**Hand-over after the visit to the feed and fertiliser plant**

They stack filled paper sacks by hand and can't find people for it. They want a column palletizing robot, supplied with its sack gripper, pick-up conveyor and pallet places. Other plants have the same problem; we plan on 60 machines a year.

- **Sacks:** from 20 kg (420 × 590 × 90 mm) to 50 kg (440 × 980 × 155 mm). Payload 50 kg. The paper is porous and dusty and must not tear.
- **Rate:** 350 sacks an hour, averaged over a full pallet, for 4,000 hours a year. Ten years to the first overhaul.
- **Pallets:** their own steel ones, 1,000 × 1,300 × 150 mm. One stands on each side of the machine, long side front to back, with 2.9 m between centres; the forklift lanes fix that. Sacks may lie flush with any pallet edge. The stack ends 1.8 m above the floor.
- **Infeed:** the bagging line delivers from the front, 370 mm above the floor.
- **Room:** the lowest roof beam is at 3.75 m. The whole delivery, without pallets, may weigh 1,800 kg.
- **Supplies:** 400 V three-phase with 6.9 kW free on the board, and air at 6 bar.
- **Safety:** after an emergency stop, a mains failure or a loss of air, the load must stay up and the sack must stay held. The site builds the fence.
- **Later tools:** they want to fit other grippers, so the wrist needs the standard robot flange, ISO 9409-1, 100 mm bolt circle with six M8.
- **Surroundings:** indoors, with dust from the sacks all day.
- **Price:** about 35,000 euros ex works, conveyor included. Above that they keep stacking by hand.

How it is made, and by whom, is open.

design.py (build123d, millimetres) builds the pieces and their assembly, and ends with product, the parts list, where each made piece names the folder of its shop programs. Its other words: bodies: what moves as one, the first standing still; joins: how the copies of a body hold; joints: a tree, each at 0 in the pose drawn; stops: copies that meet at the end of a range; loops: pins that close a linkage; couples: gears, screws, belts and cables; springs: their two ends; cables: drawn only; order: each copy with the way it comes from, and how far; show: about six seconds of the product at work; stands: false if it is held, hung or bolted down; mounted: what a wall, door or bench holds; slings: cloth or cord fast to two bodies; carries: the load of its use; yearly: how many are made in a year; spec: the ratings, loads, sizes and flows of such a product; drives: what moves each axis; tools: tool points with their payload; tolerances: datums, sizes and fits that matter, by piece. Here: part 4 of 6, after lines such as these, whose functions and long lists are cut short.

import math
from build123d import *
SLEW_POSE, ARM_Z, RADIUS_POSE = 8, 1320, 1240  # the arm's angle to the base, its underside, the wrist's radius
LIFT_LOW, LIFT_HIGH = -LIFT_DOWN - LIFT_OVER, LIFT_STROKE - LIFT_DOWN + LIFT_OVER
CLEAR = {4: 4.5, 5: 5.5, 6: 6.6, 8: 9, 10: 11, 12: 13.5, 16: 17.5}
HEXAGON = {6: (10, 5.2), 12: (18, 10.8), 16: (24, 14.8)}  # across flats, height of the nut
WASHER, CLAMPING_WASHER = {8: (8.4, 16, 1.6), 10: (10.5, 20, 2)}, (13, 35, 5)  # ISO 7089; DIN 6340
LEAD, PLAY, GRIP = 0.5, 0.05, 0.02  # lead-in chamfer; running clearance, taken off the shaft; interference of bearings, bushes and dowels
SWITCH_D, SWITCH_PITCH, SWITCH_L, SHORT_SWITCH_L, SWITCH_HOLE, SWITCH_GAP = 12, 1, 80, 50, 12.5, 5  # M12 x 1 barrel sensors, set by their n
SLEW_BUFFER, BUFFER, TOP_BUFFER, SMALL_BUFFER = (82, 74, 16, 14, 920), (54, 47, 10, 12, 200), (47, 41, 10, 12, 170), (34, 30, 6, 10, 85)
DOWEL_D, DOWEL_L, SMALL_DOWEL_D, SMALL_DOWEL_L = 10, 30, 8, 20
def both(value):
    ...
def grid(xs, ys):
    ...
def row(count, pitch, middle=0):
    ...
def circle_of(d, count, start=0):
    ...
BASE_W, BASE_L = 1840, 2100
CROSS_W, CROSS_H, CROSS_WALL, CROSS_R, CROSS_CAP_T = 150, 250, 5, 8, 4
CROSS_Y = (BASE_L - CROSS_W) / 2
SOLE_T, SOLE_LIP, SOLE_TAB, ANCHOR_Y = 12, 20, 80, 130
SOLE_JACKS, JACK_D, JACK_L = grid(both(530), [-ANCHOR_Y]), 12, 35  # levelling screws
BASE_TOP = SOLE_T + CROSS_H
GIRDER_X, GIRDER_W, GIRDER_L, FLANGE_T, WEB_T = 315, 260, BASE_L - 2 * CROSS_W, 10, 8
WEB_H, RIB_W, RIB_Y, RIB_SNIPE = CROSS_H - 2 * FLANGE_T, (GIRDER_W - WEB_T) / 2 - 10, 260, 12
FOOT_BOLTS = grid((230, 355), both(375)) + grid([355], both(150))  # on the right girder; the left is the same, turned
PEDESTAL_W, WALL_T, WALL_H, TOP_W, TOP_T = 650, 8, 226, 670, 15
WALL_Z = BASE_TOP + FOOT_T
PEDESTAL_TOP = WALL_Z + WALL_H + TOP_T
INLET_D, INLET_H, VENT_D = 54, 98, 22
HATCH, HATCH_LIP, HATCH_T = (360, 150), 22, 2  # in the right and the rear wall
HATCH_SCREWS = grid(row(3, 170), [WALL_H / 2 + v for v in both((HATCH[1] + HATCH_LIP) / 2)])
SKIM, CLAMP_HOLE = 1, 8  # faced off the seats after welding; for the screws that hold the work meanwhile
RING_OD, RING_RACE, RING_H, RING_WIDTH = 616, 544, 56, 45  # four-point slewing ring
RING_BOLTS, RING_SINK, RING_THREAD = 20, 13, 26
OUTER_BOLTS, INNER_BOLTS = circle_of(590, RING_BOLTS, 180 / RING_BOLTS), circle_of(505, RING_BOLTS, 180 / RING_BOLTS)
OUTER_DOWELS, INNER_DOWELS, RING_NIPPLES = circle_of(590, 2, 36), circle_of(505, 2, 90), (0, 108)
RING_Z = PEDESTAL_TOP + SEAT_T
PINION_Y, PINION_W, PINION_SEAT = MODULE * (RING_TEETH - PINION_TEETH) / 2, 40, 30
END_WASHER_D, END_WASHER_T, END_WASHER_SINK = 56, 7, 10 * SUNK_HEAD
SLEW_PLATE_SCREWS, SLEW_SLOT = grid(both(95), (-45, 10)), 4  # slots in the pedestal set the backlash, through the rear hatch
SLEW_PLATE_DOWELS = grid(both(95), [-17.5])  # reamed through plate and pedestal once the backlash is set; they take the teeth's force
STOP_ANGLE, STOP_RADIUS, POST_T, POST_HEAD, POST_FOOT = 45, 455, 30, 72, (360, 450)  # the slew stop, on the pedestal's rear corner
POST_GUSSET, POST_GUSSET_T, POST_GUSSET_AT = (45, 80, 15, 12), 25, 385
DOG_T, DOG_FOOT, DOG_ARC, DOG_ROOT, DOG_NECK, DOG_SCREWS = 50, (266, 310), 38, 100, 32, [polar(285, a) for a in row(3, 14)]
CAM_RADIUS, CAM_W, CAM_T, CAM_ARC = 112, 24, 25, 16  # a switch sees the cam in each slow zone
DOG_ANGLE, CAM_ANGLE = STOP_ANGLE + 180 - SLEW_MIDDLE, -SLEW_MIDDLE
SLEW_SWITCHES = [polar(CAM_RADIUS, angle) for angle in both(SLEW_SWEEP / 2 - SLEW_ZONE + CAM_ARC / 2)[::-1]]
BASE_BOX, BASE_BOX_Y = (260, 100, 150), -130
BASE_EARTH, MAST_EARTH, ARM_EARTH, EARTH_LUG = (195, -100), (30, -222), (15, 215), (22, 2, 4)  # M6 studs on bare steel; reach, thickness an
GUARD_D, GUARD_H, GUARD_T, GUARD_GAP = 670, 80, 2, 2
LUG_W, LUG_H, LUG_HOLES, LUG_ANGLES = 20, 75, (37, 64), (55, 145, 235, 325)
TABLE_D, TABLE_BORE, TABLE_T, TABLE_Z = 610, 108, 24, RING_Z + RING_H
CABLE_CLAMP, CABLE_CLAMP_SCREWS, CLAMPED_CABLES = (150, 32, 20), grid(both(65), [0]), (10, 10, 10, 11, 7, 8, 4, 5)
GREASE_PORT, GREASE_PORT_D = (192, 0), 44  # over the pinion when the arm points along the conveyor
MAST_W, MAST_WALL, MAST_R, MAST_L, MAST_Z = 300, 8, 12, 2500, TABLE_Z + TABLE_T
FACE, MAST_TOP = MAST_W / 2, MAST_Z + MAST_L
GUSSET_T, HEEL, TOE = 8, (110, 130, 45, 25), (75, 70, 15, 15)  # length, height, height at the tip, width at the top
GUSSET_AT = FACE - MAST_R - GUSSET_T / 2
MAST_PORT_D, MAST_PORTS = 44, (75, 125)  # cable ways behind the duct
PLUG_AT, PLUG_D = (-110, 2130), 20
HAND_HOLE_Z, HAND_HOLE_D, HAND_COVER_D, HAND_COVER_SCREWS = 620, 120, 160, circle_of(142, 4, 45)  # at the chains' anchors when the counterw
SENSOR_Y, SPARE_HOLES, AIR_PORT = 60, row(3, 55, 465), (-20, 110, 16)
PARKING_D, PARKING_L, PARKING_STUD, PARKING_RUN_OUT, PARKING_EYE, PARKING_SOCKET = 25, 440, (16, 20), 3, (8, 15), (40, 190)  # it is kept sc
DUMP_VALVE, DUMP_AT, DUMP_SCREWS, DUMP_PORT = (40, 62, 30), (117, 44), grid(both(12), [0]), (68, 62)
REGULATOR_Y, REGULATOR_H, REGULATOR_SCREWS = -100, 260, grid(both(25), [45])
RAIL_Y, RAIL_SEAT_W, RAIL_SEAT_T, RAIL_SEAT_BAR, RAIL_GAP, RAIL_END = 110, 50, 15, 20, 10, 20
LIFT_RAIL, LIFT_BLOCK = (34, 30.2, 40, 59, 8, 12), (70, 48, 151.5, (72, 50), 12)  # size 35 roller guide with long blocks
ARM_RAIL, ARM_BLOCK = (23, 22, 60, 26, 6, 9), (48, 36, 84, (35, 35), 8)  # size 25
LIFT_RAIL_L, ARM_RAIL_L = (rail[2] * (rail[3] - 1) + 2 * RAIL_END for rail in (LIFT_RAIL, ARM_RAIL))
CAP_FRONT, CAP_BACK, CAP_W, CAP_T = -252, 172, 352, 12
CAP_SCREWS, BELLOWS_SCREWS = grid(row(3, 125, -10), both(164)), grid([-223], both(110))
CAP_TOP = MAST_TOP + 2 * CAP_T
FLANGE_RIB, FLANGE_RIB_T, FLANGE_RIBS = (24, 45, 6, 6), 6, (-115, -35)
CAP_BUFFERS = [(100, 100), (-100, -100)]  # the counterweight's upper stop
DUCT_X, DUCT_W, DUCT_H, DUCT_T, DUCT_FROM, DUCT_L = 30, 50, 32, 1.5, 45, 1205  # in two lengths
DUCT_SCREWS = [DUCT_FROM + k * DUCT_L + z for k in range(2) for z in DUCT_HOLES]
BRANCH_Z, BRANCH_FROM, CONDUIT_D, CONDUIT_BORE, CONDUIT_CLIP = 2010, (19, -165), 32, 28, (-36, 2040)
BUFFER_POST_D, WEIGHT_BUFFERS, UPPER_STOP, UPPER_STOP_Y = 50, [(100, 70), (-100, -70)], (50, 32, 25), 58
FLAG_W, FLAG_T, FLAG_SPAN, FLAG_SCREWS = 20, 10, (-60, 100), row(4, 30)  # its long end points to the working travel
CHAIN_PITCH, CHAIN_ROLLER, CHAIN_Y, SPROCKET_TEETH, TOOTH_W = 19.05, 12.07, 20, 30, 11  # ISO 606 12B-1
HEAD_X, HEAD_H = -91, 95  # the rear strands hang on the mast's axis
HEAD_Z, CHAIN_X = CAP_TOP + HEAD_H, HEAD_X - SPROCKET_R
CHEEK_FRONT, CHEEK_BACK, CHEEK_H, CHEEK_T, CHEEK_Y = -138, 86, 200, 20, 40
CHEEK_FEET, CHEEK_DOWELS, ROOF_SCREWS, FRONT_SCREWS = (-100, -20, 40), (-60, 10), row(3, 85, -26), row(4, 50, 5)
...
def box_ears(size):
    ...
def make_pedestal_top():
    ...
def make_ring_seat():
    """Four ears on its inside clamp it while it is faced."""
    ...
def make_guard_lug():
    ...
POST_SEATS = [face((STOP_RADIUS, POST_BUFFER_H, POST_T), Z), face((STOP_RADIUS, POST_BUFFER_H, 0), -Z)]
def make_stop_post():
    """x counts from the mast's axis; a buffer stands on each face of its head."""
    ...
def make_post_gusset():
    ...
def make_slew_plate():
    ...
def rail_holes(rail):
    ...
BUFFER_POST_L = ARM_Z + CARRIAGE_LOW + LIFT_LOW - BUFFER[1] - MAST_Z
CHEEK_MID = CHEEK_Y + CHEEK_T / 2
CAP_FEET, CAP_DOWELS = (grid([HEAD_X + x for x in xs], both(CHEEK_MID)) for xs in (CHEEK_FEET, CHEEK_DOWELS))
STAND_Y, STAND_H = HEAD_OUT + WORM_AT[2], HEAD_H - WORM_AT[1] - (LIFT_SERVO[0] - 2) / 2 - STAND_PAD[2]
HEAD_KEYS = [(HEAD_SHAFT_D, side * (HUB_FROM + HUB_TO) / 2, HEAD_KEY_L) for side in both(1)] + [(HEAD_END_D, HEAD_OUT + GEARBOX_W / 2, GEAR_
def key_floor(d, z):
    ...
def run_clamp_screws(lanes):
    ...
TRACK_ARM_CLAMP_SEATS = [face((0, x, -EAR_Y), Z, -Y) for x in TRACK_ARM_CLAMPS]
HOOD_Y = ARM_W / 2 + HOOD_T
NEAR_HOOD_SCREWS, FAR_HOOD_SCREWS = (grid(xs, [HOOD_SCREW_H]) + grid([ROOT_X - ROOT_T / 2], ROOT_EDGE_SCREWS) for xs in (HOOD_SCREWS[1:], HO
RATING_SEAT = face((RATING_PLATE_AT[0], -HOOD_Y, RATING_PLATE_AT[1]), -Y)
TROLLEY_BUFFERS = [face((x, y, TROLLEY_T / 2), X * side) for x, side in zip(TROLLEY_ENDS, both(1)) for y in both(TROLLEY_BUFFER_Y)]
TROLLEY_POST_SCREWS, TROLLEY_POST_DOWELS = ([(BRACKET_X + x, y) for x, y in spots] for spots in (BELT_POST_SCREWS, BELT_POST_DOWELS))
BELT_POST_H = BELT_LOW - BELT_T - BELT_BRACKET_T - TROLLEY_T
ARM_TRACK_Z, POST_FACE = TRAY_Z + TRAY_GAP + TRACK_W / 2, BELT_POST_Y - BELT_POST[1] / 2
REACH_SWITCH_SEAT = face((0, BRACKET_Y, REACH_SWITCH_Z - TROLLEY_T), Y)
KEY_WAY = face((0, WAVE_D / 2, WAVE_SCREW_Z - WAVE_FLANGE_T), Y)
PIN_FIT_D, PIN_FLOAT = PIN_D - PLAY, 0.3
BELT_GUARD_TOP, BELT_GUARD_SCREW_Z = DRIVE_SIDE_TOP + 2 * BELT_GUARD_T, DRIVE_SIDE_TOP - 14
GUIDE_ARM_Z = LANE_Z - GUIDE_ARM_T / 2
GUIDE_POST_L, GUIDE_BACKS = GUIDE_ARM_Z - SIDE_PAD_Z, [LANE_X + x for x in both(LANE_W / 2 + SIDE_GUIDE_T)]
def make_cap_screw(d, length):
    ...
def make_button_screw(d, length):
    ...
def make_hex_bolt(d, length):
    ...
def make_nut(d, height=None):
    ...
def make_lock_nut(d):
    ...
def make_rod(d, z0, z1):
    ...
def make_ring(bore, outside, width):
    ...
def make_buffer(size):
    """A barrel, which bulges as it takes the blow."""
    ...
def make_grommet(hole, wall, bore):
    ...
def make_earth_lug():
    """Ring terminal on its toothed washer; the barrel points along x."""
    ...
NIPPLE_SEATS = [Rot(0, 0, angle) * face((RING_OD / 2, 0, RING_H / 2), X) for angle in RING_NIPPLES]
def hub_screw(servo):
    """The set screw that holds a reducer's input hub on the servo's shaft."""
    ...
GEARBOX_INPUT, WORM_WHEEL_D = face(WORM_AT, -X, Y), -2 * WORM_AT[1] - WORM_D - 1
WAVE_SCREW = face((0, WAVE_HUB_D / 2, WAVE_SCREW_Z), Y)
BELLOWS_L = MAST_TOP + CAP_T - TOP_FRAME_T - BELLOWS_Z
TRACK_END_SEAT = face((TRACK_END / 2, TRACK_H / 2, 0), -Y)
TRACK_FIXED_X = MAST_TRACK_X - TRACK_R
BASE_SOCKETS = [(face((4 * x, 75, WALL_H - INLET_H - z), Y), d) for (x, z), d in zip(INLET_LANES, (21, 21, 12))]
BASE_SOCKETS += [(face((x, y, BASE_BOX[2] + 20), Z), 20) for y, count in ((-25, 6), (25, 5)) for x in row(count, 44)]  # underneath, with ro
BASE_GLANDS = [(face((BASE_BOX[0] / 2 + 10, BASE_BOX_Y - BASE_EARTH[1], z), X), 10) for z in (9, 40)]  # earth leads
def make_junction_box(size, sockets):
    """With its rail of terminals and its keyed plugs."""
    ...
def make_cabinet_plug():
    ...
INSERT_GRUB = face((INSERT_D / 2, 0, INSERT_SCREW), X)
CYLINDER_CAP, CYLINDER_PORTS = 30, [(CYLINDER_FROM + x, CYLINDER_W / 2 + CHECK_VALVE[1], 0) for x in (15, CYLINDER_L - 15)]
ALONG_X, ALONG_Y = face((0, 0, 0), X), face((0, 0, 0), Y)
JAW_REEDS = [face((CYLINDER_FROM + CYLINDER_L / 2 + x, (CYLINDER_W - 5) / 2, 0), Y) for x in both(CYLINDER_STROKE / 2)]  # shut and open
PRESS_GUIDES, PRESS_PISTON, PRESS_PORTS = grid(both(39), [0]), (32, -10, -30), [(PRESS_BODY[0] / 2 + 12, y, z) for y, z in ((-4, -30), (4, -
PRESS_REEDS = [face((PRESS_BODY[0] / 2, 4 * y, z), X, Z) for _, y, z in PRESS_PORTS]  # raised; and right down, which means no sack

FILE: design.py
def make_press_slide():
    bore, top, low = PRESS_PISTON
    under = PRESS_TOOL_Z - FRAME_TOP
    with BuildPart() as part:
        block(both(PRESS_BODY[0] / 2 - 1), both(PRESS_BODY[1] / 2 - 2), (under, under + 10))
        for spot in PRESS_GUIDES:
            round_bar(16, under, top, Pos(*spot))
        round_bar(12, under, low)
        round_bar(bore - 2 * PLAY, low, top)
        drill(level(under + 10), PRESS_PLATE_SCREWS, 6, 10)
    return part.part


def make_reed_switch():
    with BuildPart() as part:
        Box(*REED, align=UPRIGHT)
    return part.part


# ================================================================ bought: conveyor parts
ROLLER_HALF, POLY_V = CONVEYOR_W / 2 - ROLLER_END, (2.2, 9)


def make_roller():
    """Steel tube with a bearing in each end and a poly-V head, along z."""
    head, bore = ROLLER_HALF - ROLLER_HEAD_L, ROLLER_AXLE_D + 2 * PLAY
    with BuildPart() as part:
        revolve(lathe_section([(bore, -ROLLER_HALF), (ROLLER_D - 3, -ROLLER_HALF), (ROLLER_D, 1.5 - ROLLER_HALF), (ROLLER_D, head), (ROLLER_HEAD_D, head),
                               (ROLLER_HEAD_D, ROLLER_HALF), (bore, ROLLER_HALF), (bore, head - 5), (ROLLER_D - 3, head - 5), (ROLLER_D - 3, 15 - ROLLER_HALF),
                               (bore, 15 - ROLLER_HALF)]), Axis.Z)
    return part.part


def make_roller_axle():
    with BuildPart() as part:
        round_bar(ROLLER_AXLE_D, -CONVEYOR_W / 2, CONVEYOR_W / 2)
        for side in both(1):
            drill(face((0, 0, side * CONVEYOR_W / 2), Z * side), [(0, 0)], 8, 16)
    return part.part


MOTOR_STUB_END = -CONVEYOR_W / 2 - MOTOR_STUB[3]


def make_roller_motor():
    """Its cable leaves through the hollow end of its axle."""
    d, _, flats, _, bore = MOTOR_STUB
    with BuildPart() as part:
        round_bar(d, MOTOR_STUB_END, 0)
        block(both(flats / 2), both(d), (MOTOR_STUB_END, 0), Mode.INTERSECT)
        round_bar(ROLLER_AXLE_D, -CONVEYOR_W / 2, CONVEYOR_W / 2)
        round_bar(ROLLER_D - 5, 20 - ROLLER_HALF, -20)
        round_bar(bore, MOTOR_STUB_END, 20 - ROLLER_HALF, mode=CUT)
        drill(level(CONVEYOR_W / 2), [(0, 0)], 8, 16)
    return part.part


def make_flattening_roller():
    half, bore, inside = FLATTENER_L / 2, FLATTENER_AXLE_D + 2 * PLAY, FLATTENER_D - 6
    with BuildPart() as part:
        revolve(lathe_section([(bore, -half), (FLATTENER_D, -half), (FLATTENER_D, half), (bore, half), (bore, half - 20), (inside, half - 20), (inside, 20 - half),
                               (bore, 20 - half)]), Axis.Z)
    return part.part


FLATTENER_ENDS = [face((0, 0, side * SIDE_PAD_X), Z * side) for side in both(1)]


def make_flattening_axle():
    with BuildPart() as part:
        round_bar(FLATTENER_AXLE_D, -SIDE_PAD_X, SIDE_PAD_X)
        for side in both(1):
            round_bar(FLATTENER_AXLE_D + 10, 0.5, 8, face((0, 0, LANE_X + side * FLATTENER_L / 2), Z * side))  # collars keep the roller between the guides
        for end in FLATTENER_ENDS:
            drill(end, [(0, 0)], 10, 20)
    return part.part


LEVELLER_STUD = (22, 80)


def make_levelling_foot():
    """Its stud swivels in the pad, whose lug is anchored to the floor."""
    reach, width, thick = FOOT_LUG
    with BuildPart() as part:
        with BuildSketch():
            with Locations((0, reach / 2)):
                SlotCenterToCenter(reach, width, rotation=90)
            holes([(0, reach)], CLEAR[10])
        extrude(amount=thick)
        revolve(lathe_section([(0, 0), (60, 0), (60, 6), (24, 16), (24, LEVELLER_STUD[0]), (12, LEVELLER_STUD[0]), (12, LEVELLER_STUD[1]), (0, LEVELLER_STUD[1])]), Axis.Z)
    return part.part


# ================================================================ what the robot works on
def make_pallet():
    xs, ys, deck = row(3, (PALLET_W - PALLET_LEG) / 2), row(3, (PALLET_L - PALLET_LEG) / 2), 22
    with BuildPart() as part:
        with Locations(*grid(xs, [0])):
            Box(PALLET_LEG, PALLET_L, 5, align=UPRIGHT)
        with Locations(*grid(xs, ys)):
            Box(PALLET_LEG, PALLET_LEG, PALLET_H - deck, align=UPRIGHT)
        with Locations(*[(0, y, PALLET_H - deck) for y in ys]):
            Box(PALLET_W, PALLET_LEG, deck, align=SUNK)
        with Locations(*[(x, 0, PALLET_H) for x in row(9, (PALLET_W - PALLET_LEG) / 8)]):
            Box(PALLET_LEG, PALLET_L, deck, align=SUNK)
        with Locations(*[(0, y, PALLET_H) for y in ys[::2]]):
            Box(PALLET_W, PALLET_LEG, deck, align=SUNK)
    return part.part


def make_sack(size):
    """A filled pillow, flattened where it lies."""
    width, length, height = size
    rows = [(1, 0.92, 0.14), (0.98, 0.96, 0.5), (0.93, 0.98, 0.76), (0.82, 0.99, 0.94), (0.6, 0.995, 1.04), (0.3, 0.995, 1.08), (0, 0.995, 1.09)]  # along, wide, high
    girth = [(math.copysign(abs(x) ** 0.7, x), math.copysign(abs(z) ** 0.7, z)) for x, z in circle_of(2, 16)]
    sections = []
    for along, wide, high in [(-a, w, h) for a, w, h in rows] + rows[-2::-1]:
        points = [(x * wide * width / 2, along * length / 2, (1 + z * high) * height / 2) for x, z in girth]
        sections.append(Face(Wire([Edge.make_spline(points, periodic=True, parameters=list(range(len(points) + 1)))])))
    with BuildPart() as part:
        loft(sections)
        block(both(width), both(length), (0, height), Mode.INTERSECT)
    return part.part


# ================================================================ where everything sits
HALF_TURN = Rot(0, 0, 180)
TURNS = [Pos(), HALF_TURN]
MAST = Rot(0, 0, SLEW_POSE)
ARM = MAST * level(ARM_Z)
TROLLEY = ARM * Pos(-RADIUS_POSE, 0, 0)
GRIPPER = TROLLEY * level(TOOL_Z)
CONVEYOR = Pos(CONVEYOR_X, CONVEYOR_Y, 0)


def under(z):
    """The underside at this height."""
    return face((0, 0, z), -Z)


def over(place, spots, z=0):
    return [place * Pos(x, y, z) for x, y in spots]


def beneath(place, spots, z=0):
    return [place * face((x, y, z), -Z) for x, y in spots]


def astride(place, spot, thick):
    """Two nuts, one on each face of a plate."""
    return over(place, [spot], thick) + beneath(place, [spot])


def servo_screws(place, size):
    return beneath(place, circle_of(size[2], 4, 45), -SERVO_FLANGE_T)


GIRDERS = [turn * Pos(GIRDER_X, 0, 0) for turn in TURNS]
SLEW_DRIVE = Pos(0, PINION_Y, PEDESTAL_TOP)
PINION = SLEW_DRIVE * Rot(0, 0, 90)
SLEW_MOTOR = SLEW_DRIVE * level(-SLEW_REDUCER[7]) * Rot(0, 0, SLEW_SERVO_TURN)
BASE_BOX_AT = face((0, BASE_BOX_Y, PEDESTAL_TOP - TOP_T), -Z)
CAM_Z = TABLE_Z - SKIM - CAM_T
SLEW_SENSORS = over(Pos(), SLEW_SWITCHES, CAM_Z - SWITCH_GAP)
STOP_AXIS = Rot(0, 0, STOP_ANGLE) * level(PEDESTAL_TOP)
STOP_POST = STOP_AXIS * face((0, POST_T / 2, 0), -Y)
FRONT_WALL, RIGHT_WALL, REAR_WALL, LEFT_WALL = (Rot(0, 0, 90 * k) * face((0, WALL_T - PEDESTAL_W / 2, WALL_Z), -Y) for k in range(4))
SOLES = [turn * Pos(0, -CROSS_Y, 0) for turn in TURNS]
LUGS = [Rot(0, 0, angle) * level(PEDESTAL_TOP) for angle in LUG_ANGLES]

RAIL_SEATS = [MAST * face((-FACE, y, MAST_Z + RAIL_GAP + LIFT_RAIL_L / 2), -X, Z) for y in both(RAIL_Y)]

DUCT = MAST * face((DUCT_X, -FACE, MAST_Z), -Y, Z)
REGULATOR = MAST * face((FACE, REGULATOR_Y, MAST_Z + REGULATOR_H), X)
DUMP = MAST * face((DUMP_AT[0], -FACE, MAST_Z + DUMP_AT[1]), -Y)
UPPER_STOP_Z = ARM_Z + CARRIAGE_HIGH + LIFT_HIGH + TOP_BUFFER[1]
BUFFER_POSTS = over(MAST, [(CARRIAGE_X - CARRIAGE_T / 2, 0), *WEIGHT_BUFFERS], MAST_Z)
FLAGS = [MAST * face((-FACE, SENSOR_Y, MAST_Z + z), -X, -Y) * turn for z, turn in zip(FLAG_HEIGHTS, TURNS)]
HAND_COVER = MAST * face((FACE, 0, MAST_Z + HAND_HOLE_Z), X)
STOP_DOG = MAST * Rot(0, 0, DOG_ANGLE) * level(MAST_Z)
MAST_TRACK = MAST * face((MAST_TRACK_X, MAST_TRACK_Y, MAST_TRACK_BEND), Y, Z)
MAST_TRACK_RUNS = (MAST_TRACK_TOP - TRACK_END - MAST_TRACK_BEND, MAST_TRACK_END - MAST_TRACK_BEND)
MAST_TRACK_ENDS = [MAST_TRACK * Pos(run, y, 0) for run, y in zip(MAST_TRACK_RUNS, both(TRACK_R))]
HEAD = MAST * face((HEAD_X, 0, HEAD_Z), Y)
HEAD_SIDES = [HEAD, HEAD * Rot(180, 0, 0)]
GEARBOX = HEAD * level(HEAD_OUT)
LIFT_MOTOR = GEARBOX * GEARBOX_INPUT
MOTOR_STAND = MAST * Pos(STAND_X, STAND_Y, CAP_TOP)
ROOF = MAST * Pos(HEAD_X, 0, CAP_TOP + CHEEK_H)
HEAD_FRONT = MAST * face((HEAD_X + CHEEK_FRONT, 0, CAP_TOP), -X, -Y)
WEIGHT = MAST * level(MAST_Z + BUFFER_POST_L + BUFFER[1] + RUN_BY + LIFT_HIGH)
SHOES = [WEIGHT * level(z) for z in (YOKE_T, WEIGHT_H - YOKE_T - SLEEVE[2])]
WEIGHT_ANCHOR_Z, ARM_ANCHOR_Z = WEIGHT_H + ANCHOR_SHANK - YOKE_T + 2, ANCHOR_BAR_Z + ANCHOR_BAR[2] + TAKE_UP
ARM_ANCHORS = grid([CHAIN_X], both(CHAIN_Y))
RISER_CLAMP_AT = MAST * Pos(DUCT_X, RISER_Y, CAP_TOP)

CARRIAGE = ARM * face((CARRIAGE_X, 0, 0), -X, -Y)
ROOT = CARRIAGE * level(CARRIAGE_T)
ARM_BOX_PLACE, TRAY_CLAMP = (ARM * Pos(*spot, TRAY_Z) for spot in (ARM_BOX_AT, TRAY_CLAMP_AT))
TRACK_ARM = ARM * face((0, 0, EAR_MID), Y, Z)
CHAIN_SENSORS = [ARM * face((CHAIN_X - SLEEVE_HEAD[0] / 2 - CHAIN_SWITCH_GAP, y, z), X) for y, z in CHAIN_SWITCHES]
LIFT_SWITCH = ARM * face((-FACE - FLAG_T - SWITCH_GAP, SENSOR_Y, LIFT_SWITCH_AT[1]), X)
ARM_RAILS = [ARM * face((ARM_RAIL_X, y, STRIP_Z), -Z) for y in both(BEAM_Y)]
PULLEY_AXIS = ARM * face((PULLEY_X, 0, BELT_Z), Y)
REACH_DRIVE = PULLEY_AXIS * level(DRIVE_PLATE_Y) * HALF_TURN
REACH_MOTOR = REACH_DRIVE * level(-REACH_REDUCER[7])
IDLER_AXIS = ARM * face((IDLER_X, 0, BELT_Z), Y)
IDLER_BEARINGS = [IDLER_AXIS * level(PULLEY_Y + z) for z in (0, PULLEY_W - IDLER_BEARING[2])]
JACK_X = IDLER_X + IDLER_PLATE[0]
ARM_TRACK = ARM * Pos(ARM_TRACK_BEND, ARM_TRACK_Y, ARM_TRACK_Z)
ARM_TRACK_RUNS = (ARM_TRACK_FIXED - TRACK_END - ARM_TRACK_BEND, TOW_X - RADIUS_POSE - TRACK_END / 2 - ARM_TRACK_BEND)
ARM_TRACK_ENDS = [ARM_TRACK * Pos(run, y, 0) for run, y in zip(ARM_TRACK_RUNS, both(TRACK_R))]
NOSE = ARM * Pos(NOSE_X, 0, 0) * Rot(0, 0, -90)
BELT_POST_AT, SWITCH_BRACKET = (TROLLEY * Pos(BRACKET_X, 0, TROLLEY_T) * turn for turn in TURNS)
REACH_SWITCH = SWITCH_BRACKET * REACH_SWITCH_SEAT * level(BEAM_IN - REACH_CAM[2] - SWITCH_GAP - BRACKET_Y)
HOSE_CLAMP_AT = TROLLEY * level(KEEPER_PATH[2][1] - KEEPER_T)
WAVE = TROLLEY * level(TROLLEY_T)
WRIST_MOTOR = WAVE * under(WAVE_FLANGE_T + ADAPTER_T)
VALVES = GRIPPER * Pos(VALVE_X, 0, DECK_TOP)

SIDES = ("inner", "outer")  # the jaw nearer the mast, and the one nearer the tip
JAWS = dict(zip(SIDES, (GRIPPER * turn for turn in TURNS)))
CYLINDERS = {side: jaw * Pos(CYLINDER_PIN[0], -CYLINDER_Y, CYLINDER_PIN[1]) * Rot(0, CYLINDER_TILT, 0) for side, jaw in JAWS.items()}
PILLOWS = [jaw * Pos(JAW_X, y, JAW_Z) for jaw in JAWS.values() for y in both(FRAME_END_Y)]

ROLLER_AXES = [CONVEYOR * face((0, y, ROLLER_Z), X) for y in ROLLER_YS]
PLAIN_ROLLERS = [k for k in range(ROLLERS) if k != MOTOR_ROLLER]
COMB_SIDE, DRIVE_SIDE = (CONVEYOR * Pos(x, 0, 0) * Rot(0, 0, -90) for x in both(CONVEYOR_W / 2 + SIDE_T))
LEGS = over(CONVEYOR, grid(both(LEG_X), LEG_YS))
PHOTOCELL = CONVEYOR * Pos(PHOTOCELL_X, LEG_YS[0], SIDE_LOW + 15)
FLATTENER = CONVEYOR * face((0, FLATTENER_Y, FLATTENER_Z), X)
GUIDE_POSTS = over(CONVEYOR, grid(both(SIDE_PAD_X + GUIDE_POST_W / 2), GUIDE_POST_YS), SIDE_PAD_Z)
SIDE_PADS = [CONVEYOR * face((side * (SIDE_PAD_X - SIDE_PAD[2]), y, SIDE_PAD_Z), X * side, Y * side) for side in both(1) for y in PAD_YS]
UPRIGHT_PADS, POST_PADS = SIDE_PADS[2::3], SIDE_PADS[:2] + SIDE_PADS[3:5]
GUIDES = [Pos(x + dx, y + (GUIDE_L - PALLET_L) / 2, GUIDE_W / 2) * Rot(0, 0, 90) for x, y in PALLETS for dx in both(PALLET_W / 2 - 35)]
CABINET_PLUG = Pos(-300, -2900, 0)
EARTH_STUDS = {"frame": face((*BASE_EARTH, PEDESTAL_TOP - TOP_T), -Z, -X), "mast": MAST * face((*MAST_EARTH, MAST_Z), Z, Y),
               "arm": ROOT * face((*ARM_EARTH, ROOT_T), Z, Y)}


def earthed(stud):
    return {"Earth lug": [stud], "Earth screw": [stud * level(EARTH_LUG[1])]}


def eye(cylinder, x, y=0):
    return cylinder * face((x, y - EYE_T / 2, 0), Y)


def chain_end_screws(*ends):
    return [screw for end in ends for screw in over(end * TRACK_END_SEAT, grid([0], TRACK_SCREWS))]


def pinned(name, cylinder, x, fork):
    head = cylinder * face((x, -fork / 2, 0), -Y)
    return {name: [head], "Pin clip": [head * level(-fork - PIN_FLOAT - CLIP_T)]}


def servo_parts(axis, motor):
    return {f"{axis} {part}": [motor] for part in ("servo", "stator", "brake", "encoder")}


PLACES = {
    "frame": {
        "Sole": SOLES,
        "Cross beam": [turn * Pos(0, -CROSS_Y, SOLE_T + CROSS_H / 2) for turn in TURNS],
        "Beam cap": [turn * face((side * (BASE_W / 2 - CROSS_CAP_T), -CROSS_Y, SOLE_T + CROSS_H / 2), X * side) for turn in TURNS for side in both(1)],
        "Bottom flange": [girder * level(SOLE_T) for girder in GIRDERS],
        "Girder web": [girder * face((-WEB_T / 2, 0, SOLE_T + CROSS_H / 2), X) for girder in GIRDERS],
        "Girder rib": [girder * turn * face((WEB_T / 2, y + WEB_T / 2, SOLE_T + CROSS_H / 2), -Y) for girder in GIRDERS for turn in TURNS for y in both(RIB_Y)],
        "Top flange": [girder * level(BASE_TOP - FLANGE_T) for girder in GIRDERS],
        "Levelling screw": [place for sole in SOLES for place in over(sole, SOLE_JACKS, JACK_L)],
        "Levelling nut": [place for sole in SOLES for place in over(sole, SOLE_JACKS, SOLE_T)],
        "Pedestal foot": [level(BASE_TOP)],
        "Pedestal front": [FRONT_WALL],
        "Pedestal wall": [LEFT_WALL],
        "Hatch wall": [RIGHT_WALL, REAR_WALL],
        "Hatch cover": [wall * level(WALL_T) for wall in (RIGHT_WALL, REAR_WALL)],
        "Hatch screw": [place for wall in (RIGHT_WALL, REAR_WALL) for place in over(wall, HATCH_SCREWS, WALL_T + HATCH_T)],
        "Pedestal top": [level(PEDESTAL_TOP - TOP_T)],
        "Ring seat": [level(PEDESTAL_TOP)],
        "Guard lug": [lug * Pos(GUARD_D / 2 - GUARD_T - LUG_W / 2 - 0.2, 0, 0) for lug in LUGS],
        "Stop post": [STOP_POST],
        "Post gusset": [STOP_AXIS * face((POST_GUSSET_AT + POST_GUSSET_T * (1 - side) / 2, side * POST_T / 2, 0), X * side, Y * side) for side in both(1)],
        "Slew buffer": [STOP_POST * seat for seat in POST_SEATS],
        "Pedestal bolt": [place for turn in TURNS for place in over(turn, FOOT_BOLTS, WALL_Z)],
        "Pedestal nut": [place for turn in TURNS for place in beneath(turn, FOOT_BOLTS, BASE_TOP - FLANGE_T)],
        "Inlet grommet": [face((0, WALL_T - PEDESTAL_W / 2, WALL_Z + INLET_H), -Y)],
        "Base box": [BASE_BOX_AT],
        "Base box screw": over(BASE_BOX_AT, box_ears(BASE_BOX), 4),
        **earthed(EARTH_STUDS["frame"]),
        "Cabinet plug": [CABINET_PLUG],
        "Slew switch": SLEW_SENSORS,
        "Sensor nut": [*(nut for spot in SLEW_SWITCHES for nut in astride(level(PEDESTAL_TOP - TOP_T), spot, TOP_T)),
                       *astride(CONVEYOR * level(SIDE_LOW - LEG_W), (PHOTOCELL_X, LEG_YS[0]), LEG_W)],
        "Slew plate": [SLEW_DRIVE],
        "Slew dowel": over(SLEW_DRIVE, SLEW_PLATE_DOWELS, -TOP_T),
        "Slew plate washer": beneath(SLEW_DRIVE, SLEW_PLATE_SCREWS, -TOP_T),
        "Slew plate screw": beneath(SLEW_DRIVE, SLEW_PLATE_SCREWS, -TOP_T - WASHER[10][2]),
        "Slew reducer": [SLEW_DRIVE],
        "Slew reducer screw": beneath(SLEW_DRIVE, circle_of(SLEW_REDUCER[2], 4, 45), -REDUCER_FLANGE_T),
        **servo_parts("Slew", SLEW_MOTOR),
        "Slew servo screw": servo_screws(SLEW_MOTOR, SLEW_SERVO),
        "Slewing outer ring": [level(RING_Z)],
        "Grease nipple": [level(RING_Z) * seat for seat in NIPPLE_SEATS],
        "Ring dowel": over(Pos(), OUTER_DOWELS, RING_Z - DOWEL_L / 2),
        "Outer ring screw": over(Pos(), OUTER_BOLTS, RING_Z + RING_WIDTH - RING_SINK),
        "Guard band": [level(PEDESTAL_TOP)],
        "Guard lid": [level(PEDESTAL_TOP + GUARD_H)],
        "Guard screw": [lug * face((GUARD_D / 2, 0, z), X) for lug in LUGS for z in LUG_HOLES],
        "Comb side": [COMB_SIDE],
        "Drive side": [DRIVE_SIDE],
        "Conveyor leg": [leg * level(LEG_LOW) for leg in LEGS],
        "Leg plate": [leg * level(LEG_LOW - LEG_PLATE_T) for leg in LEGS],
        "Conveyor tie": over(CONVEYOR, grid([0], LEG_YS), SIDE_LOW - LEG_W / 2),
        "Levelling foot": LEGS,
        "Foot nut": [leg * under(LEG_LOW - LEG_PLATE_T) for leg in LEGS],
        "Roller axle": [ROLLER_AXES[k] for k in PLAIN_ROLLERS],
        "Roller motor": [ROLLER_AXES[MOTOR_ROLLER]],
        "Roller screw": [ROLLER_AXES[k] * face((0, 0, side * (CONVEYOR_W / 2 + SIDE_T)), Z * side) for side, ks in ((-1, PLAIN_ROLLERS), (1, range(ROLLERS))) for k in ks],
        "Roller nut": [ROLLER_AXES[MOTOR_ROLLER] * under(-CONVEYOR_W / 2 - SIDE_T)],
        "Roller belt": [axis * level(ROLLER_HALF - 10 - 14 * (k % 2)) for k, axis in enumerate(ROLLER_AXES[:-1])],
        "Belt guard": [DRIVE_SIDE * level(BELT_GUARD_TOP)],
        "Belt guard screw": [DRIVE_SIDE * face((-y, BELT_GUARD_T, BELT_GUARD_SCREW_Z), Y) for y in BELT_GUARD_SCREWS],
        "Photocell": [PHOTOCELL],
        "End stop": [CONVEYOR * face((0, SIDE_END + SIDE_T, SIDE_LOW), -Y)],
        "Side pad": SIDE_PADS,
        "Post screw": [place for pad in POST_PADS for place in over(pad, PAD_SCREWS, SIDE_PAD[2] + GUIDE_POST_W)],
        "Upright screw": [place for pad in UPRIGHT_PADS for place in over(pad, PAD_SCREWS, SIDE_PAD[2] + UPRIGHT_T)],
        "Pad nut": [place for pad in SIDE_PADS for place in beneath(pad, PAD_SCREWS, -SIDE_T)],
        "Guide post": GUIDE_POSTS,
        "Side guide": [CONVEYOR * face((LANE_X + side * LANE_W / 2, LANE_FROM, LANE_Z), X * side, Z * side) for side in both(1)],
        "Short guide arm": [place * HALF_TURN for place in over(CONVEYOR, grid(GUIDE_BACKS[:1], GUIDE_POST_YS), GUIDE_ARM_Z)],
        "Long guide arm": over(CONVEYOR, grid(GUIDE_BACKS[1:], GUIDE_POST_YS), GUIDE_ARM_Z),
        "Guide washer": [post * level(GUIDE_POST_L + GUIDE_ARM_T) for post in GUIDE_POSTS],
        "Guide screw": [post * level(GUIDE_POST_L + GUIDE_ARM_T + WASHER[8][2]) for post in GUIDE_POSTS],
        "Roller upright": [CONVEYOR * face((side * SIDE_PAD_X, FLATTENER_Y, 0), X * side, Y * side) for side in both(1)],
        "Flattening axle": [FLATTENER],
        "Flattener washer": [FLATTENER * end * level(UPRIGHT_T) for end in FLATTENER_ENDS],
        "Flattener screw": [FLATTENER * end * level(UPRIGHT_T + WASHER[10][2]) for end in FLATTENER_ENDS],
        "Guide beam": GUIDES,
        "Pallet": [*over(Pos(), PALLETS, GUIDE_W), Pos(*SPARE_PALLET, 0)],
        **{name: [place for k in range(layers) for place in over(Pos(*middle), grid(both(w / 2 + 1), both(l / 2 + 1)), PALLET_TOP + k * h)]
           for name, ((w, l, h), middle, layers) in STACKS.items()},
    },
    "flattener": {"Flattening roller": [FLATTENER * level(LANE_X)]},
    "slew pinion": {
        "Slew carrier": [PINION],
        "Slew pinion": [PINION * level(PINION_SEAT)],
        "Pinion washer": [PINION * level(PINION_SEAT + PINION_W)],
        "Pinion screw": [PINION * level(PINION_SEAT + PINION_W + END_WASHER_T)],
    },
    "slew rotor": {"Slew rotor": [SLEW_MOTOR], "Slew sun": [SLEW_MOTOR], "Hub set screw": [SLEW_MOTOR * hub_screw(SLEW_SERVO)]},
    "mast": {
        "Slewing inner ring": [MAST * level(RING_Z)],
        "Turntable": [MAST * level(TABLE_Z)],
        "Turntable screw": over(MAST, INNER_BOLTS, MAST_Z),
        "Ring dowel": over(MAST, INNER_DOWELS, TABLE_Z - DOWEL_L / 2),
        "Slew cam": [MAST * Rot(0, 0, CAM_ANGLE) * level(CAM_Z)],
        "Grease plug": over(MAST, [GREASE_PORT], MAST_Z),
        "Cable clamp": [MAST * under(TABLE_Z - SKIM)],
        "Cable clamp screw": beneath(MAST, CABLE_CLAMP_SCREWS, TABLE_Z - SKIM - CABLE_CLAMP[2]),
        "Inspection plug": [MAST * face((PLUG_AT[0], MAST_WALL - FACE, MAST_Z + PLUG_AT[1]), -Y)],
        **earthed(EARTH_STUDS["mast"]),
        "Mast grommet": [MAST * face((DUCT_X, MAST_WALL - FACE, MAST_Z + z), -Y) for z in MAST_PORTS],
        "Air grommet": [MAST * face((FACE - MAST_WALL, AIR_PORT[0], MAST_Z + AIR_PORT[1]), X), MAST * face((DUMP_PORT[0], MAST_WALL - FACE, MAST_Z + DUMP_PORT[1]), -Y)],
        "Riser clamp": [RISER_CLAMP_AT],
        "Riser clamp screw": over(RISER_CLAMP_AT, RISER_CLAMP_SCREWS, RISER_CLAMP[2]),
        "Parking rod": over(MAST, [PARKING_SOCKET], MAST_Z),
        "Stop dog": [STOP_DOG],
        "Dog screw": over(STOP_DOG, DOG_SCREWS, DOG_T),
        "Mast": [MAST * level(MAST_Z)],
        "Heel gusset": [MAST * face((FACE, y + GUSSET_T / 2, MAST_Z), -Y) for y in both(GUSSET_AT)],
        "Toe gusset": [MAST * face((-GUSSET_AT - side * GUSSET_T / 2, side * FACE, MAST_Z), X * side, Y * side) for side in both(1)],
        "Rail seat": RAIL_SEATS,
        "Hand cover": [HAND_COVER],
        "Hand cover screw": over(HAND_COVER, HAND_COVER_SCREWS, HATCH_T),
        "Buffer post": BUFFER_POSTS,
        "Upper stop": over(MAST, grid([-FACE], both(UPPER_STOP_Y)), UPPER_STOP_Z),
        "Lift buffer": [post * level(BUFFER_POST_L) for post in BUFFER_POSTS],
        "Top buffer": beneath(MAST, grid([CHAIN_X], both(UPPER_STOP_Y)), UPPER_STOP_Z),
        "Weight buffer": beneath(MAST, CAP_BUFFERS, MAST_TOP + CAP_T),
        "Home flag": FLAGS,
        "Flag screw": [place for flag in FLAGS for place in over(flag, grid([0], FLAG_SCREWS), FLAG_T)],
        "Track mount": [MAST * face((TRACK_FIXED_X + TRACK_H / 2 + TRACK_TAB + TRACK_MOUNT_T, -FACE, MAST_TRACK_TOP - TRACK_END / 2), -X, -Y)],
        "Mast flange": [MAST * level(MAST_TOP)],

        "Flange rib": [MAST * face((x - FLANGE_RIB_T / 2, -FACE, MAST_TOP), X, -Y) for x in FLANGE_RIBS],
        "Lift rail": [seat * level(RAIL_SEAT_T) for seat in RAIL_SEATS],
        "Lift rail screw": [place for seat in RAIL_SEATS for place in over(seat, rail_holes(LIFT_RAIL), RAIL_SEAT_T + LIFT_RAIL[1] - LIFT_RAIL[5])],
        "Lower duct": [DUCT * Pos(DUCT_FROM, 0, 0)],
        "Upper duct": [DUCT * Pos(DUCT_FROM + DUCT_L, 0, 0)],
        "Duct spacer": over(DUCT, grid(DUCT_SCREWS, [0])),
        "Duct screw": over(DUCT, grid(DUCT_SCREWS, [0]), DUCT_H),
        "Conduit": [MAST],
        "Conduit screw": [MAST * face((CONDUIT_CLIP[0], -FACE - 3, CONDUIT_CLIP[1]), -Y)],
        "Mast cable chain": [MAST_TRACK],
        "Chain end": MAST_TRACK_ENDS[:1],
        "Chain end screw": chain_end_screws(MAST_TRACK_ENDS[0]),
        "Air regulator": [REGULATOR],
        "Regulator screw": over(REGULATOR, REGULATOR_SCREWS, 3),
        "Dump valve": [DUMP],
        "Dump valve screw": over(DUMP, DUMP_SCREWS, DUMP_VALVE[2]),
        "Mast cap": [MAST * level(MAST_TOP + CAP_T)],
        "Cap screw": over(MAST, CAP_SCREWS, CAP_TOP),
        "Head cheek": [MAST * face((HEAD_X, y, HEAD_Z), -Y) for y in (HEAD_OUT, -CHEEK_Y)],
        "Cheek screw": beneath(MAST, CAP_FEET, MAST_TOP + CAP_T),
        "Cheek dowel": over(MAST, CAP_DOWELS, CAP_TOP - SMALL_DOWEL_L / 2),
        "Head roof": [ROOF],
        "Roof screw": over(ROOF, grid(ROOF_SCREWS, both(CHEEK_MID)), ROOF_T),
        "Head front": [HEAD_FRONT],
        "Front screw": over(HEAD_FRONT, grid(both(CHEEK_MID), [HEAD_H + v for v in FRONT_SCREWS]), FRONT_T),
        "Head outer ring": [side * level(HUB_TO) for side in HEAD_SIDES],
        "Bearing cover": [HEAD_SIDES[1] * level(HEAD_OUT)],
        "Cover screw": over(HEAD_SIDES[1], COVER_SCREWS, HEAD_OUT + COVER_T),
        "Lift reducer": [GEARBOX],
        "Lift reducer screw": over(GEARBOX, GEARBOX_SCREWS, GEARBOX_FLANGE[1]),
        "Gearbox cover": [GEARBOX * level(GEARBOX_W)],
        "Gearbox cover screw": over(GEARBOX, GEAR_COVER_SCREWS, GEARBOX_W + HATCH_T),
        "Motor stand": [MOTOR_STAND],
        "Stand screw": over(MOTOR_STAND, STAND_SCREWS, STAND_T),
        "Stand pad": [MOTOR_STAND * Pos(0, STAND_PAD[1] / 2 - STAND_LEG + 1, STAND_H)],
        **servo_parts("Lift", LIFT_MOTOR),
        "Lift servo screw": servo_screws(LIFT_MOTOR, LIFT_SERVO),
        "Bellows": [MAST * Pos(BELLOWS_X, 0, BELLOWS_Z)],
        "Bellows top frame": [MAST * Pos(BELLOWS_X, 0, BELLOWS_Z + BELLOWS_L)],
        "Bellows top screw": over(MAST, BELLOWS_SCREWS, CAP_TOP),
    },
    "head shaft": {
        "Head shaft": [HEAD],
        "Sprocket key": [HEAD * key_floor(d, z) for d, z, _ in HEAD_KEYS[:2]],
        "Reducer key": [HEAD * key_floor(*HEAD_KEYS[2][:2])],
        "Sprocket": HEAD_SIDES,
        "Head inner ring": [side * level(HUB_TO) for side in HEAD_SIDES],
        "Lift worm wheel": [GEARBOX],
    },
    "lift rotor": {"Lift rotor": [LIFT_MOTOR], "Lift worm": [LIFT_MOTOR], "Hub set screw": [LIFT_MOTOR * hub_screw(LIFT_SERVO)]},
    "counterweight": {
        "Weight shoe": SHOES,
        "Shoe sleeve": [place for shoe in SHOES for place in over(shoe, TIE_RODS)],
        "Weight plate": [SHOES[0] * level(SLEEVE[2] + k * WEIGHT_T) for k in range(WEIGHT_PLATES)],
        "Weight yoke": [WEIGHT, WEIGHT * level(WEIGHT_H - YOKE_T)],
        "Tie rod": over(WEIGHT, TIE_RODS, (WEIGHT_H + TIE_ROD_L) / 2),
        "Tie rod nut": beneath(WEIGHT, TIE_RODS) + over(WEIGHT, TIE_RODS, WEIGHT_H),
        "Chain anchor": over(WEIGHT, grid([0], both(CHAIN_Y)), WEIGHT_ANCHOR_Z),
        "Anchor nut": over(WEIGHT, grid([0], both(CHAIN_Y)), WEIGHT_H),
    },
    "arm": {
        "Lift block": [ARM * face((-FACE - RAIL_SEAT_T, y, z), -X, Z) for y, z in LIFT_BLOCKS],
        "Carriage": [CARRIAGE],
        "Lift block screw": over(CARRIAGE, LIFT_BLOCK_SCREWS, CARRIAGE_T - LIFT_BLOCK_SINK),
        "Anchor bar": [ARM * Pos(CARRIAGE_X + SKIM, 0, ANCHOR_BAR_Z)],
        "Stop block": over(ARM, grid([CARRIAGE_X + SKIM], both(STOP_BLOCK_Y)), CARRIAGE_HIGH),
        "Carriage anchor": over(ARM, ARM_ANCHORS, ARM_ANCHOR_Z),
        "Anchor spring": over(ARM, ARM_ANCHORS, ANCHOR_BAR_Z),
        "Anchor sleeve": over(ARM, ARM_ANCHORS, ANCHOR_BAR_Z),
        "Anchor nut": [place for k in range(2) for place in beneath(ARM, ARM_ANCHORS, ANCHOR_BAR_Z - ANCHOR_SLEEVE[2] - k * HEXAGON[12][1])],
        "Chain switch": CHAIN_SENSORS,
        "Lift switch": [LIFT_SWITCH],
        "Sensor nut": astride(CARRIAGE * level(-SKIM), LIFT_SWITCH_AT, CARRIAGE_T + SKIM) + over(CARRIAGE, CHAIN_SWITCHES, CARRIAGE_T),
        "Root dowel": over(CARRIAGE, ROOT_DOWELS, 5),
        "Bellows foot frame": [ARM * Pos(BELLOWS_X, 0, CARRIAGE_HIGH)],
        "Bellows foot screw": over(CARRIAGE, LIP_SCREWS, CARRIAGE_T + LIP_T),
        "Track arm": [TRACK_ARM],
        "Run clamp": [TRACK_ARM * seat for seat in TRACK_ARM_CLAMP_SEATS],
        "Run clamp screw": [place for seat in TRACK_ARM_CLAMP_SEATS for place in beneath(TRACK_ARM * seat, run_clamp_screws(MAST_LANES), -TRACK_ARM_T)],
        "Track arm screw": [ARM * face((ROOT_X + CARRIAGE_T / 2, -EAR_Y - TRACK_ARM_T, EAR_MID + z), -Y) for z in EAR_SCREWS],
        "Chain end": MAST_TRACK_ENDS[1:],
        "Arm chain end": ARM_TRACK_ENDS[:1],
        "Chain end screw": chain_end_screws(MAST_TRACK_ENDS[1], ARM_TRACK_ENDS[0]),
        **earthed(EARTH_STUDS["arm"]),
        "Root plate": [ROOT],
        "Root screw": over(ROOT, ROOT_SCREWS, ROOT_T),
        "Arm beam": over(ARM, grid([BEAM_FROM], both(BEAM_Y)), BEAM_Z + BEAM_H / 2),
        "Rail strip": [rail * level(-STRIP_T) for rail in ARM_RAILS],
        "End plate": [ARM * face((BEAM_TO, 0, 0), -X, -Y)],
        "Arm knee": [ARM * face((BEAM_FROM, y + KNEE_T / 2, BEAM_Z), -Y, -X) for y in both(BEAM_OUT - BEAM_R - KNEE_T / 2)],
        "Arm tie": [ARM * face((TIE_X + TIE_T, 0, 0), -X, -Y)],
        "Reach cam": [ARM * face((x, -BEAM_IN, REACH_SWITCH_Z), Y) for x in REACH_CAMS],
        "Hood lug": [ARM * face((x, side * BEAM_OUT, HOOD_SCREW_H), Y * side, X * -side) for side, xs in ((-1, HOOD_SCREWS[1:]), (1, HOOD_SCREWS)) for x in xs],
        "Drive plate": [ARM * face((PULLEY_X, DRIVE_PLATE_Y + DRIVE_PLATE_T, BELT_Z), -Y)],
        "Idler plate": [ARM * face((IDLER_X, BEAM_IN, BELT_Z), -Y)],
        "Jack lug": [ARM * face((JACK_X, JACK_Y, BEAM_TOP), X)],
        "Arm rail": ARM_RAILS,
        "Arm rail screw": [place for rail in ARM_RAILS for place in over(rail, rail_holes(ARM_RAIL), ARM_RAIL[1] - ARM_RAIL[5])],
        "Reach reducer": [REACH_DRIVE],
        "Reach reducer screw": over(REACH_DRIVE, circle_of(REACH_REDUCER[2], 4, 45), DRIVE_PLATE_T),
        **servo_parts("Reach", REACH_MOTOR),
        "Reach servo screw": servo_screws(REACH_MOTOR, REACH_SERVO),
        "Idler axle": [IDLER_AXIS * level(BEAM_IN)],
        "Clamping washer": [IDLER_AXIS * under(BEAM_IN - IDLER_PLATE[4])],
        "Axle nut": [IDLER_AXIS * under(BEAM_IN - IDLER_PLATE[4] - CLAMPING_WASHER[2])],
        "Jack screw": [ARM * face((JACK_X, JACK_Y, BELT_Z), -X)],
        "Jack nut": [ARM * face((JACK_X + JACK_LUG[2], JACK_Y, BELT_Z), X)],
        "Idler inner ring": IDLER_BEARINGS,
        "Idler spacer": [IDLER_AXIS * level(PULLEY_Y + IDLER_BEARING[2])],
        "Axle washer": [IDLER_AXIS * level(PULLEY_Y + PULLEY_W)],
        "Axle screw": [IDLER_AXIS * level(PULLEY_Y + PULLEY_W + SMALL_WASHER_T)],
        "Reach belt": [PULLEY_AXIS * level(BELT_Y)],
        "Arm cable chain": [ARM_TRACK],
        "Track tray": [ARM],
        "Tray lug": [ARM * face((ARM_TRACK_FIXED - TRACK_END / 2, ARM_TRACK_Y - TRACK_R + TRACK_H / 2 + TRACK_TAB + TRACK_ARM_T, TRAY_Z), -Y)],
        "Tray screw": over(ARM * face((0, -BEAM_OUT - TRAY_T, 0), -Y), TRAY_SCREWS),
        "Tray clamp": [TRAY_CLAMP],
        "Tray clamp screw": beneath(TRAY_CLAMP, run_clamp_screws(TRAY_LANES), -TRAY_T),
        "Arm box": [ARM_BOX_PLACE],
        "Arm box screw": over(ARM_BOX_PLACE, box_ears(ARM_BOX), 4),
        "Arm box nut": beneath(ARM_BOX_PLACE, box_ears(ARM_BOX), -TRAY_T),
        "Near hood": [ARM], "Far hood": [ARM],
        "Nose": [NOSE],
        "Hood screw": [*(ARM * face((x, side * HOOD_Y, z), Y * side) for side, spots in ((-1, NEAR_HOOD_SCREWS), (1, FAR_HOOD_SCREWS)) for x, z in spots),
                       *(NOSE * face((x, 0, z), -Y) for x, z in NOSE_SCREWS)],
        "Hood grommet": [ARM * face((HOOD_PORT[0], -ARM_W / 2, HOOD_PORT[1]), -Y)],
        "Rating plate": [ARM * RATING_SEAT],
        "Drive stud": over(ARM * RATING_SEAT, RATING_STUDS, RATING_PLATE[2]),
    },
    "drive pulley": {
        "Reach carrier": [REACH_DRIVE],
        "Drive pulley": [REACH_DRIVE * level(REACH_REDUCER[5])],
        "Pulley washer": [PULLEY_AXIS * level(PULLEY_Y + PULLEY_W)],
        "Pulley screw": [PULLEY_AXIS * level(PULLEY_Y + PULLEY_W + SMALL_WASHER_T)],
    },
    "reach rotor": {"Reach rotor": [REACH_MOTOR], "Reach sun": [REACH_MOTOR], "Hub set screw": [REACH_MOTOR * hub_screw(REACH_SERVO)]},
    "idler": {"Idler pulley": [IDLER_AXIS * level(PULLEY_Y)], "Idler outer ring": IDLER_BEARINGS},
    "trolley": {
        "Arm block": beneath(TROLLEY, ARM_BLOCKS, STRIP_Z),
        "Trolley": [TROLLEY],
        "Arm block screw": beneath(TROLLEY, ARM_BLOCK_SCREWS, ARM_BLOCK_SINK),
        "Trolley buffer": [TROLLEY * seat for seat in TROLLEY_BUFFERS],
        "Belt post": [BELT_POST_AT],
        "Post dowel": over(BELT_POST_AT, BELT_POST_DOWELS, -SMALL_DOWEL_L / 2),
        "Belt bracket": [BELT_POST_AT * level(BELT_POST_H)],
        "Track bracket": [TROLLEY * Pos(TOW_X, 0, 0)],
        "Switch bracket": [SWITCH_BRACKET],
        "Reach switch": [REACH_SWITCH],
        "Sensor nut": astride(SWITCH_BRACKET * REACH_SWITCH_SEAT * level(-TRACK_BRACKET_T), (0, 0), TRACK_BRACKET_T),
        "Belt bracket screw": beneath(TROLLEY, TROLLEY_POST_SCREWS),
        "Switch bracket screw": over(SWITCH_BRACKET, BRACKET_SCREWS, TRACK_BRACKET_T),
        "Trolley grommet": over(TROLLEY, [HOSE_HOLE[:2]]),
        "Belt clamp": [TROLLEY * Pos(BRACKET_X, BELT_Y, BELT_LOW)],
        "Clamp screw": over(TROLLEY * Pos(BRACKET_X, BELT_Y, BELT_LOW), CLAMP_SCREWS, CLAMP_T),
        "Arm chain end": ARM_TRACK_ENDS[1:],
        "Chain end screw": chain_end_screws(ARM_TRACK_ENDS[1]),
        "Wrist gear": [WAVE],
        "Motor adapter": [WAVE * level(WAVE_FLANGE_T)],
        "Gear seal": [WAVE * level(WAVE_FLANGE_T + SEAL_SEAT[1] / 2)],
        "Servo seal": [WAVE * level(WAVE_FLANGE_T + ADAPTER_T - SEAL_SEAT[1] / 2)],
        "Key plug": [WAVE * level(WAVE_FLANGE_T) * KEY_WAY * level(-LEAD)],
        "Wrist gear screw": over(WAVE, WAVE_SCREWS, WAVE_FLANGE_T + ADAPTER_T),
        **servo_parts("Wrist", WRIST_MOTOR),
        "Wrist servo screw": servo_screws(WRIST_MOTOR, WRIST_SERVO),
        "Hose keeper": [TROLLEY],
        "Keeper screw": beneath(TROLLEY, KEEPER_SCREWS, -KEEPER_T),
        "Hose clamp": [HOSE_CLAMP_AT],
        "Hose clamp screw": over(HOSE_CLAMP_AT, HOSE_CLAMP_SCREWS, KEEPER_T),
    },
    "wrist rotor": {"Wrist rotor": [WRIST_MOTOR], "Wave generator": [WAVE], "Wave set screw": [WAVE * WAVE_SCREW]},
    "gripper": {
        "Flexspline": [WAVE],
        "Wrist hub": [GRIPPER],
        "Hub screw": beneath(GRIPPER, OUTPUT_SCREWS, HUB_SINK[1]),
        "Tool dowel": over(GRIPPER, [TOOL_DOWEL], -8),
        "Neck flange": [GRIPPER],
        "Tool screw": beneath(GRIPPER, TOOL_SCREWS, -NECK_FLANGE_T),
        "Neck": [GRIPPER * level(DECK_TOP)],
        "Deck": [GRIPPER * level(FRAME_TOP)],
        "Hose drum": [GRIPPER * level(DECK_TOP)],
        "Drum grommet": [GRIPPER * face((DRUM_D / 2 - DRUM_T - DRUM_SAG, 0, DECK_TOP + DRUM_PORT[0]), X)],
        "Eye bush": [eye(cylinder, 0, y) for cylinder in CYLINDERS.values() for y in both((BOSS_L - EYE_T) / 2)],
        "Frame end": [jaw * Pos(0, -FRAME_END_Y, FRAME_TOP - TUBE_H / 2) for jaw in JAWS.values()],
        "Frame side": [jaw * Pos((FRAME_W - TUBE_W) / 2, 0, FRAME_TOP - TUBE_H / 2) * Rot(0, 0, 90) for jaw in JAWS.values()],
        "Frame cross": [jaw * Pos(0, -CYLINDER_Y, FRAME_TOP - TUBE_H / 2) for jaw in JAWS.values()],
        "Bearing pad": [pillow * level(PILLOW_H) for pillow in PILLOWS],
        "Cylinder lug": [jaw * face((CYLINDER_PIN[0], EYE_T / 2 - CYLINDER_Y, CYLINDER_PIN[1]), -Y) for jaw in JAWS.values()],
        "Lug boss": [cylinder * face((0, -BOSS_L / 2, 0), Y) for cylinder in CYLINDERS.values()],
        "Pillow block": PILLOWS,
        "Pillow screw": [place for pillow in PILLOWS for place in beneath(pillow, grid(PILLOW_SCREWS, [0]), PILLOW_H - PILLOW_FOOT)],
        "Valve island": [VALVES],
        "Valve screw": over(VALVES, VALVE_SCREWS, 4),
        "Press cylinder": [GRIPPER * level(FRAME_TOP)],
        "Press switch": [GRIPPER * level(FRAME_TOP) * seat for seat in PRESS_REEDS],
        "Press cylinder screw": beneath(GRIPPER, PRESS_SCREWS, FRAME_TOP - 8),
    },
    "sack": {"Held sack": [GRIPPER * level(FINGER_TOP)]},
    "press": {
        "Press slide": [GRIPPER * level(FRAME_TOP)],
        "Press plate": [GRIPPER * level(PRESS_TOOL_Z - PRESS_PLATE[2]) * Rot(0, 0, 90)],
        "Press plate screw": beneath(GRIPPER, PRESS_PLATE_SCREWS, PRESS_TOOL_Z - PRESS_PLATE[2]),
    },
}

for side, jaw in JAWS.items():
    hinge = jaw * Pos(JAW_X, 0, JAW_Z)
    inserts = [hinge * face((0, end * JAW_SHOULDER, 0), Y * end, -Z) for end in both(1)]
    PLACES[f"{side} jaw"] = {
        "Jaw shaft": [hinge * ALONG_Y],
        "Jaw arm": [hinge * face((0, y + JAW_ARM_T / 2, 0), -Y) for y in JAW_ARMS],
        "Jaw lever": [hinge * face((0, EYE_T / 2 - CYLINDER_Y, 0), -Y) * Rot(0, 0, LEVER_ANGLE)],
        "Finger bar": [hinge * Pos(BAR_W / 2, 0, -JAW_ARM_L - BAR_H / 2) * Rot(0, 0, 90)],
        "Finger": [hinge * Pos(BAR_W / 2, y, -JAW_ARM_L - BAR_H) * Rot(0, 0, 90) for y in row(FINGERS, FINGER_PITCH)],
        "Eye bush": [eye(CYLINDERS[side], CYLINDER_SPAN)],
        "Pillow insert": inserts,
        "Insert set screw": [insert * INSERT_GRUB for insert in inserts],
    }
    PLACES[f"{side} cylinder"] = {"Jaw cylinder": [CYLINDERS[side]], "Jaw switch": [CYLINDERS[side] * seat for seat in JAW_REEDS],
                                  "Check valve": [CYLINDERS[side] * Pos(port) for port in CYLINDER_PORTS], **pinned("Rear pin", CYLINDERS[side], 0, REAR_FORK_W)}
    PLACES[f"{side} rod"] = {"Jaw rod": [CYLINDERS[side]], **pinned("Clevis pin", CYLINDERS[side], CYLINDER_SPAN, FORK_W)}
for k, axis in enumerate(ROLLER_AXES):
    PLACES[f"roller {k + 1}"] = {"Motor roller" if k == MOTOR_ROLLER else "Roller": [axis]}


def put(name, piece):
    return [place * piece for pieces in PLACES.values() for place in pieces.get(name, [])]


def copies(name, body=None):
    """The names of a piece's copies, in all bodies or in one."""
    owners = [owner for owner, pieces in PLACES.items() for _ in pieces.get(name, [])]
    return [f"{name}-{k}" for k, owner in enumerate(owners, 1) if body in (None, owner)]


if __name__ == "__main__":
    assembly = Compound(children=[
        *put("Sole", make_sole()),  # Sole
        *put("Cross beam", make_cross_beam()),  # Cross beam
        *put("Beam cap", make_beam_cap()),  # Beam cap
        *put("Bottom flange", make_bottom_flange()),  # Bottom flange
        *put("Girder web", make_girder_web()),  # Girder web
        *put("Girder rib", make_girder_rib()),  # Girder rib
        *put("Top flange", make_top_flange()),  # Top flange
        *put("Levelling screw", make_hex_bolt(12, 35)),  # Levelling screw
        *put("Levelling nut", make_nut(12)),  # Levelling nut
        *put("Pedestal foot", make_pedestal_foot()),  # Pedestal foot
        *put("Pedestal front", make_pedestal_front()),  # Pedestal front
        *put("Pedestal wall", make_pedestal_wall()),  # Pedestal wall
        *put("Hatch wall", make_hatch_wall()),  # Hatch wall
        *put("Hatch cover", make_hatch_cover()),  # Hatch cover
        *put("Hatch screw", make_button_screw(6, 10)),  # Hatch screw
        *put("Pedestal top", make_pedestal_top()),  # Pedestal top
        *put("Ring seat", make_ring_seat()),  # Ring seat
        *put("Guard lug", make_guard_lug()),  # Guard lug
        *put("Stop post", make_stop_post()),  # Stop post
        *put("Post gusset", make_post_gusset()),  # Post gusset
        *put("Slew buffer", make_buffer(SLEW_BUFFER)),  # Slew buffer
        *put("Pedestal bolt", make_hex_bolt(16, 45)),  # Pedestal bolt
        *put("Pedestal nut", make_lock_nut(16)),  # Pedestal nut
        *put("Inlet grommet", make_grommet(INLET_D, WALL_T, INLET_D - 8)),  # Inlet grommet
        *put("Base box", make_junction_box(BASE_BOX, BASE_SOCKETS + BASE_GLANDS)),  # Base box
        *put("Base box screw", make_cap_screw(6, 16)),  # Base box screw
        *put("Earth lug", make_earth_lug()),  # Earth lug
        *put("Earth screw", make_cap_screw(6, 12)),  # Earth screw
        *put("Cabinet plug", make_cabinet_plug()),  # Cabinet plug
        *put("Slew switch", make_rod(SWITCH_D, -SWITCH_L, 0)),  # Slew switch
        *put("Sensor nut", make_nut(12, 6)),  # Sensor nut
        *put("Slew plate", make_slew_plate()),  # Slew plate
        *put("Slew dowel", make_rod(DOWEL_D, 0, DOWEL_L)),  # Slew dowel
        *put("Slew plate washer", make_ring(*WASHER[10])),  # Slew plate washer
        *put("Slew plate screw", make_cap_screw(10, 30)),  # Slew plate screw
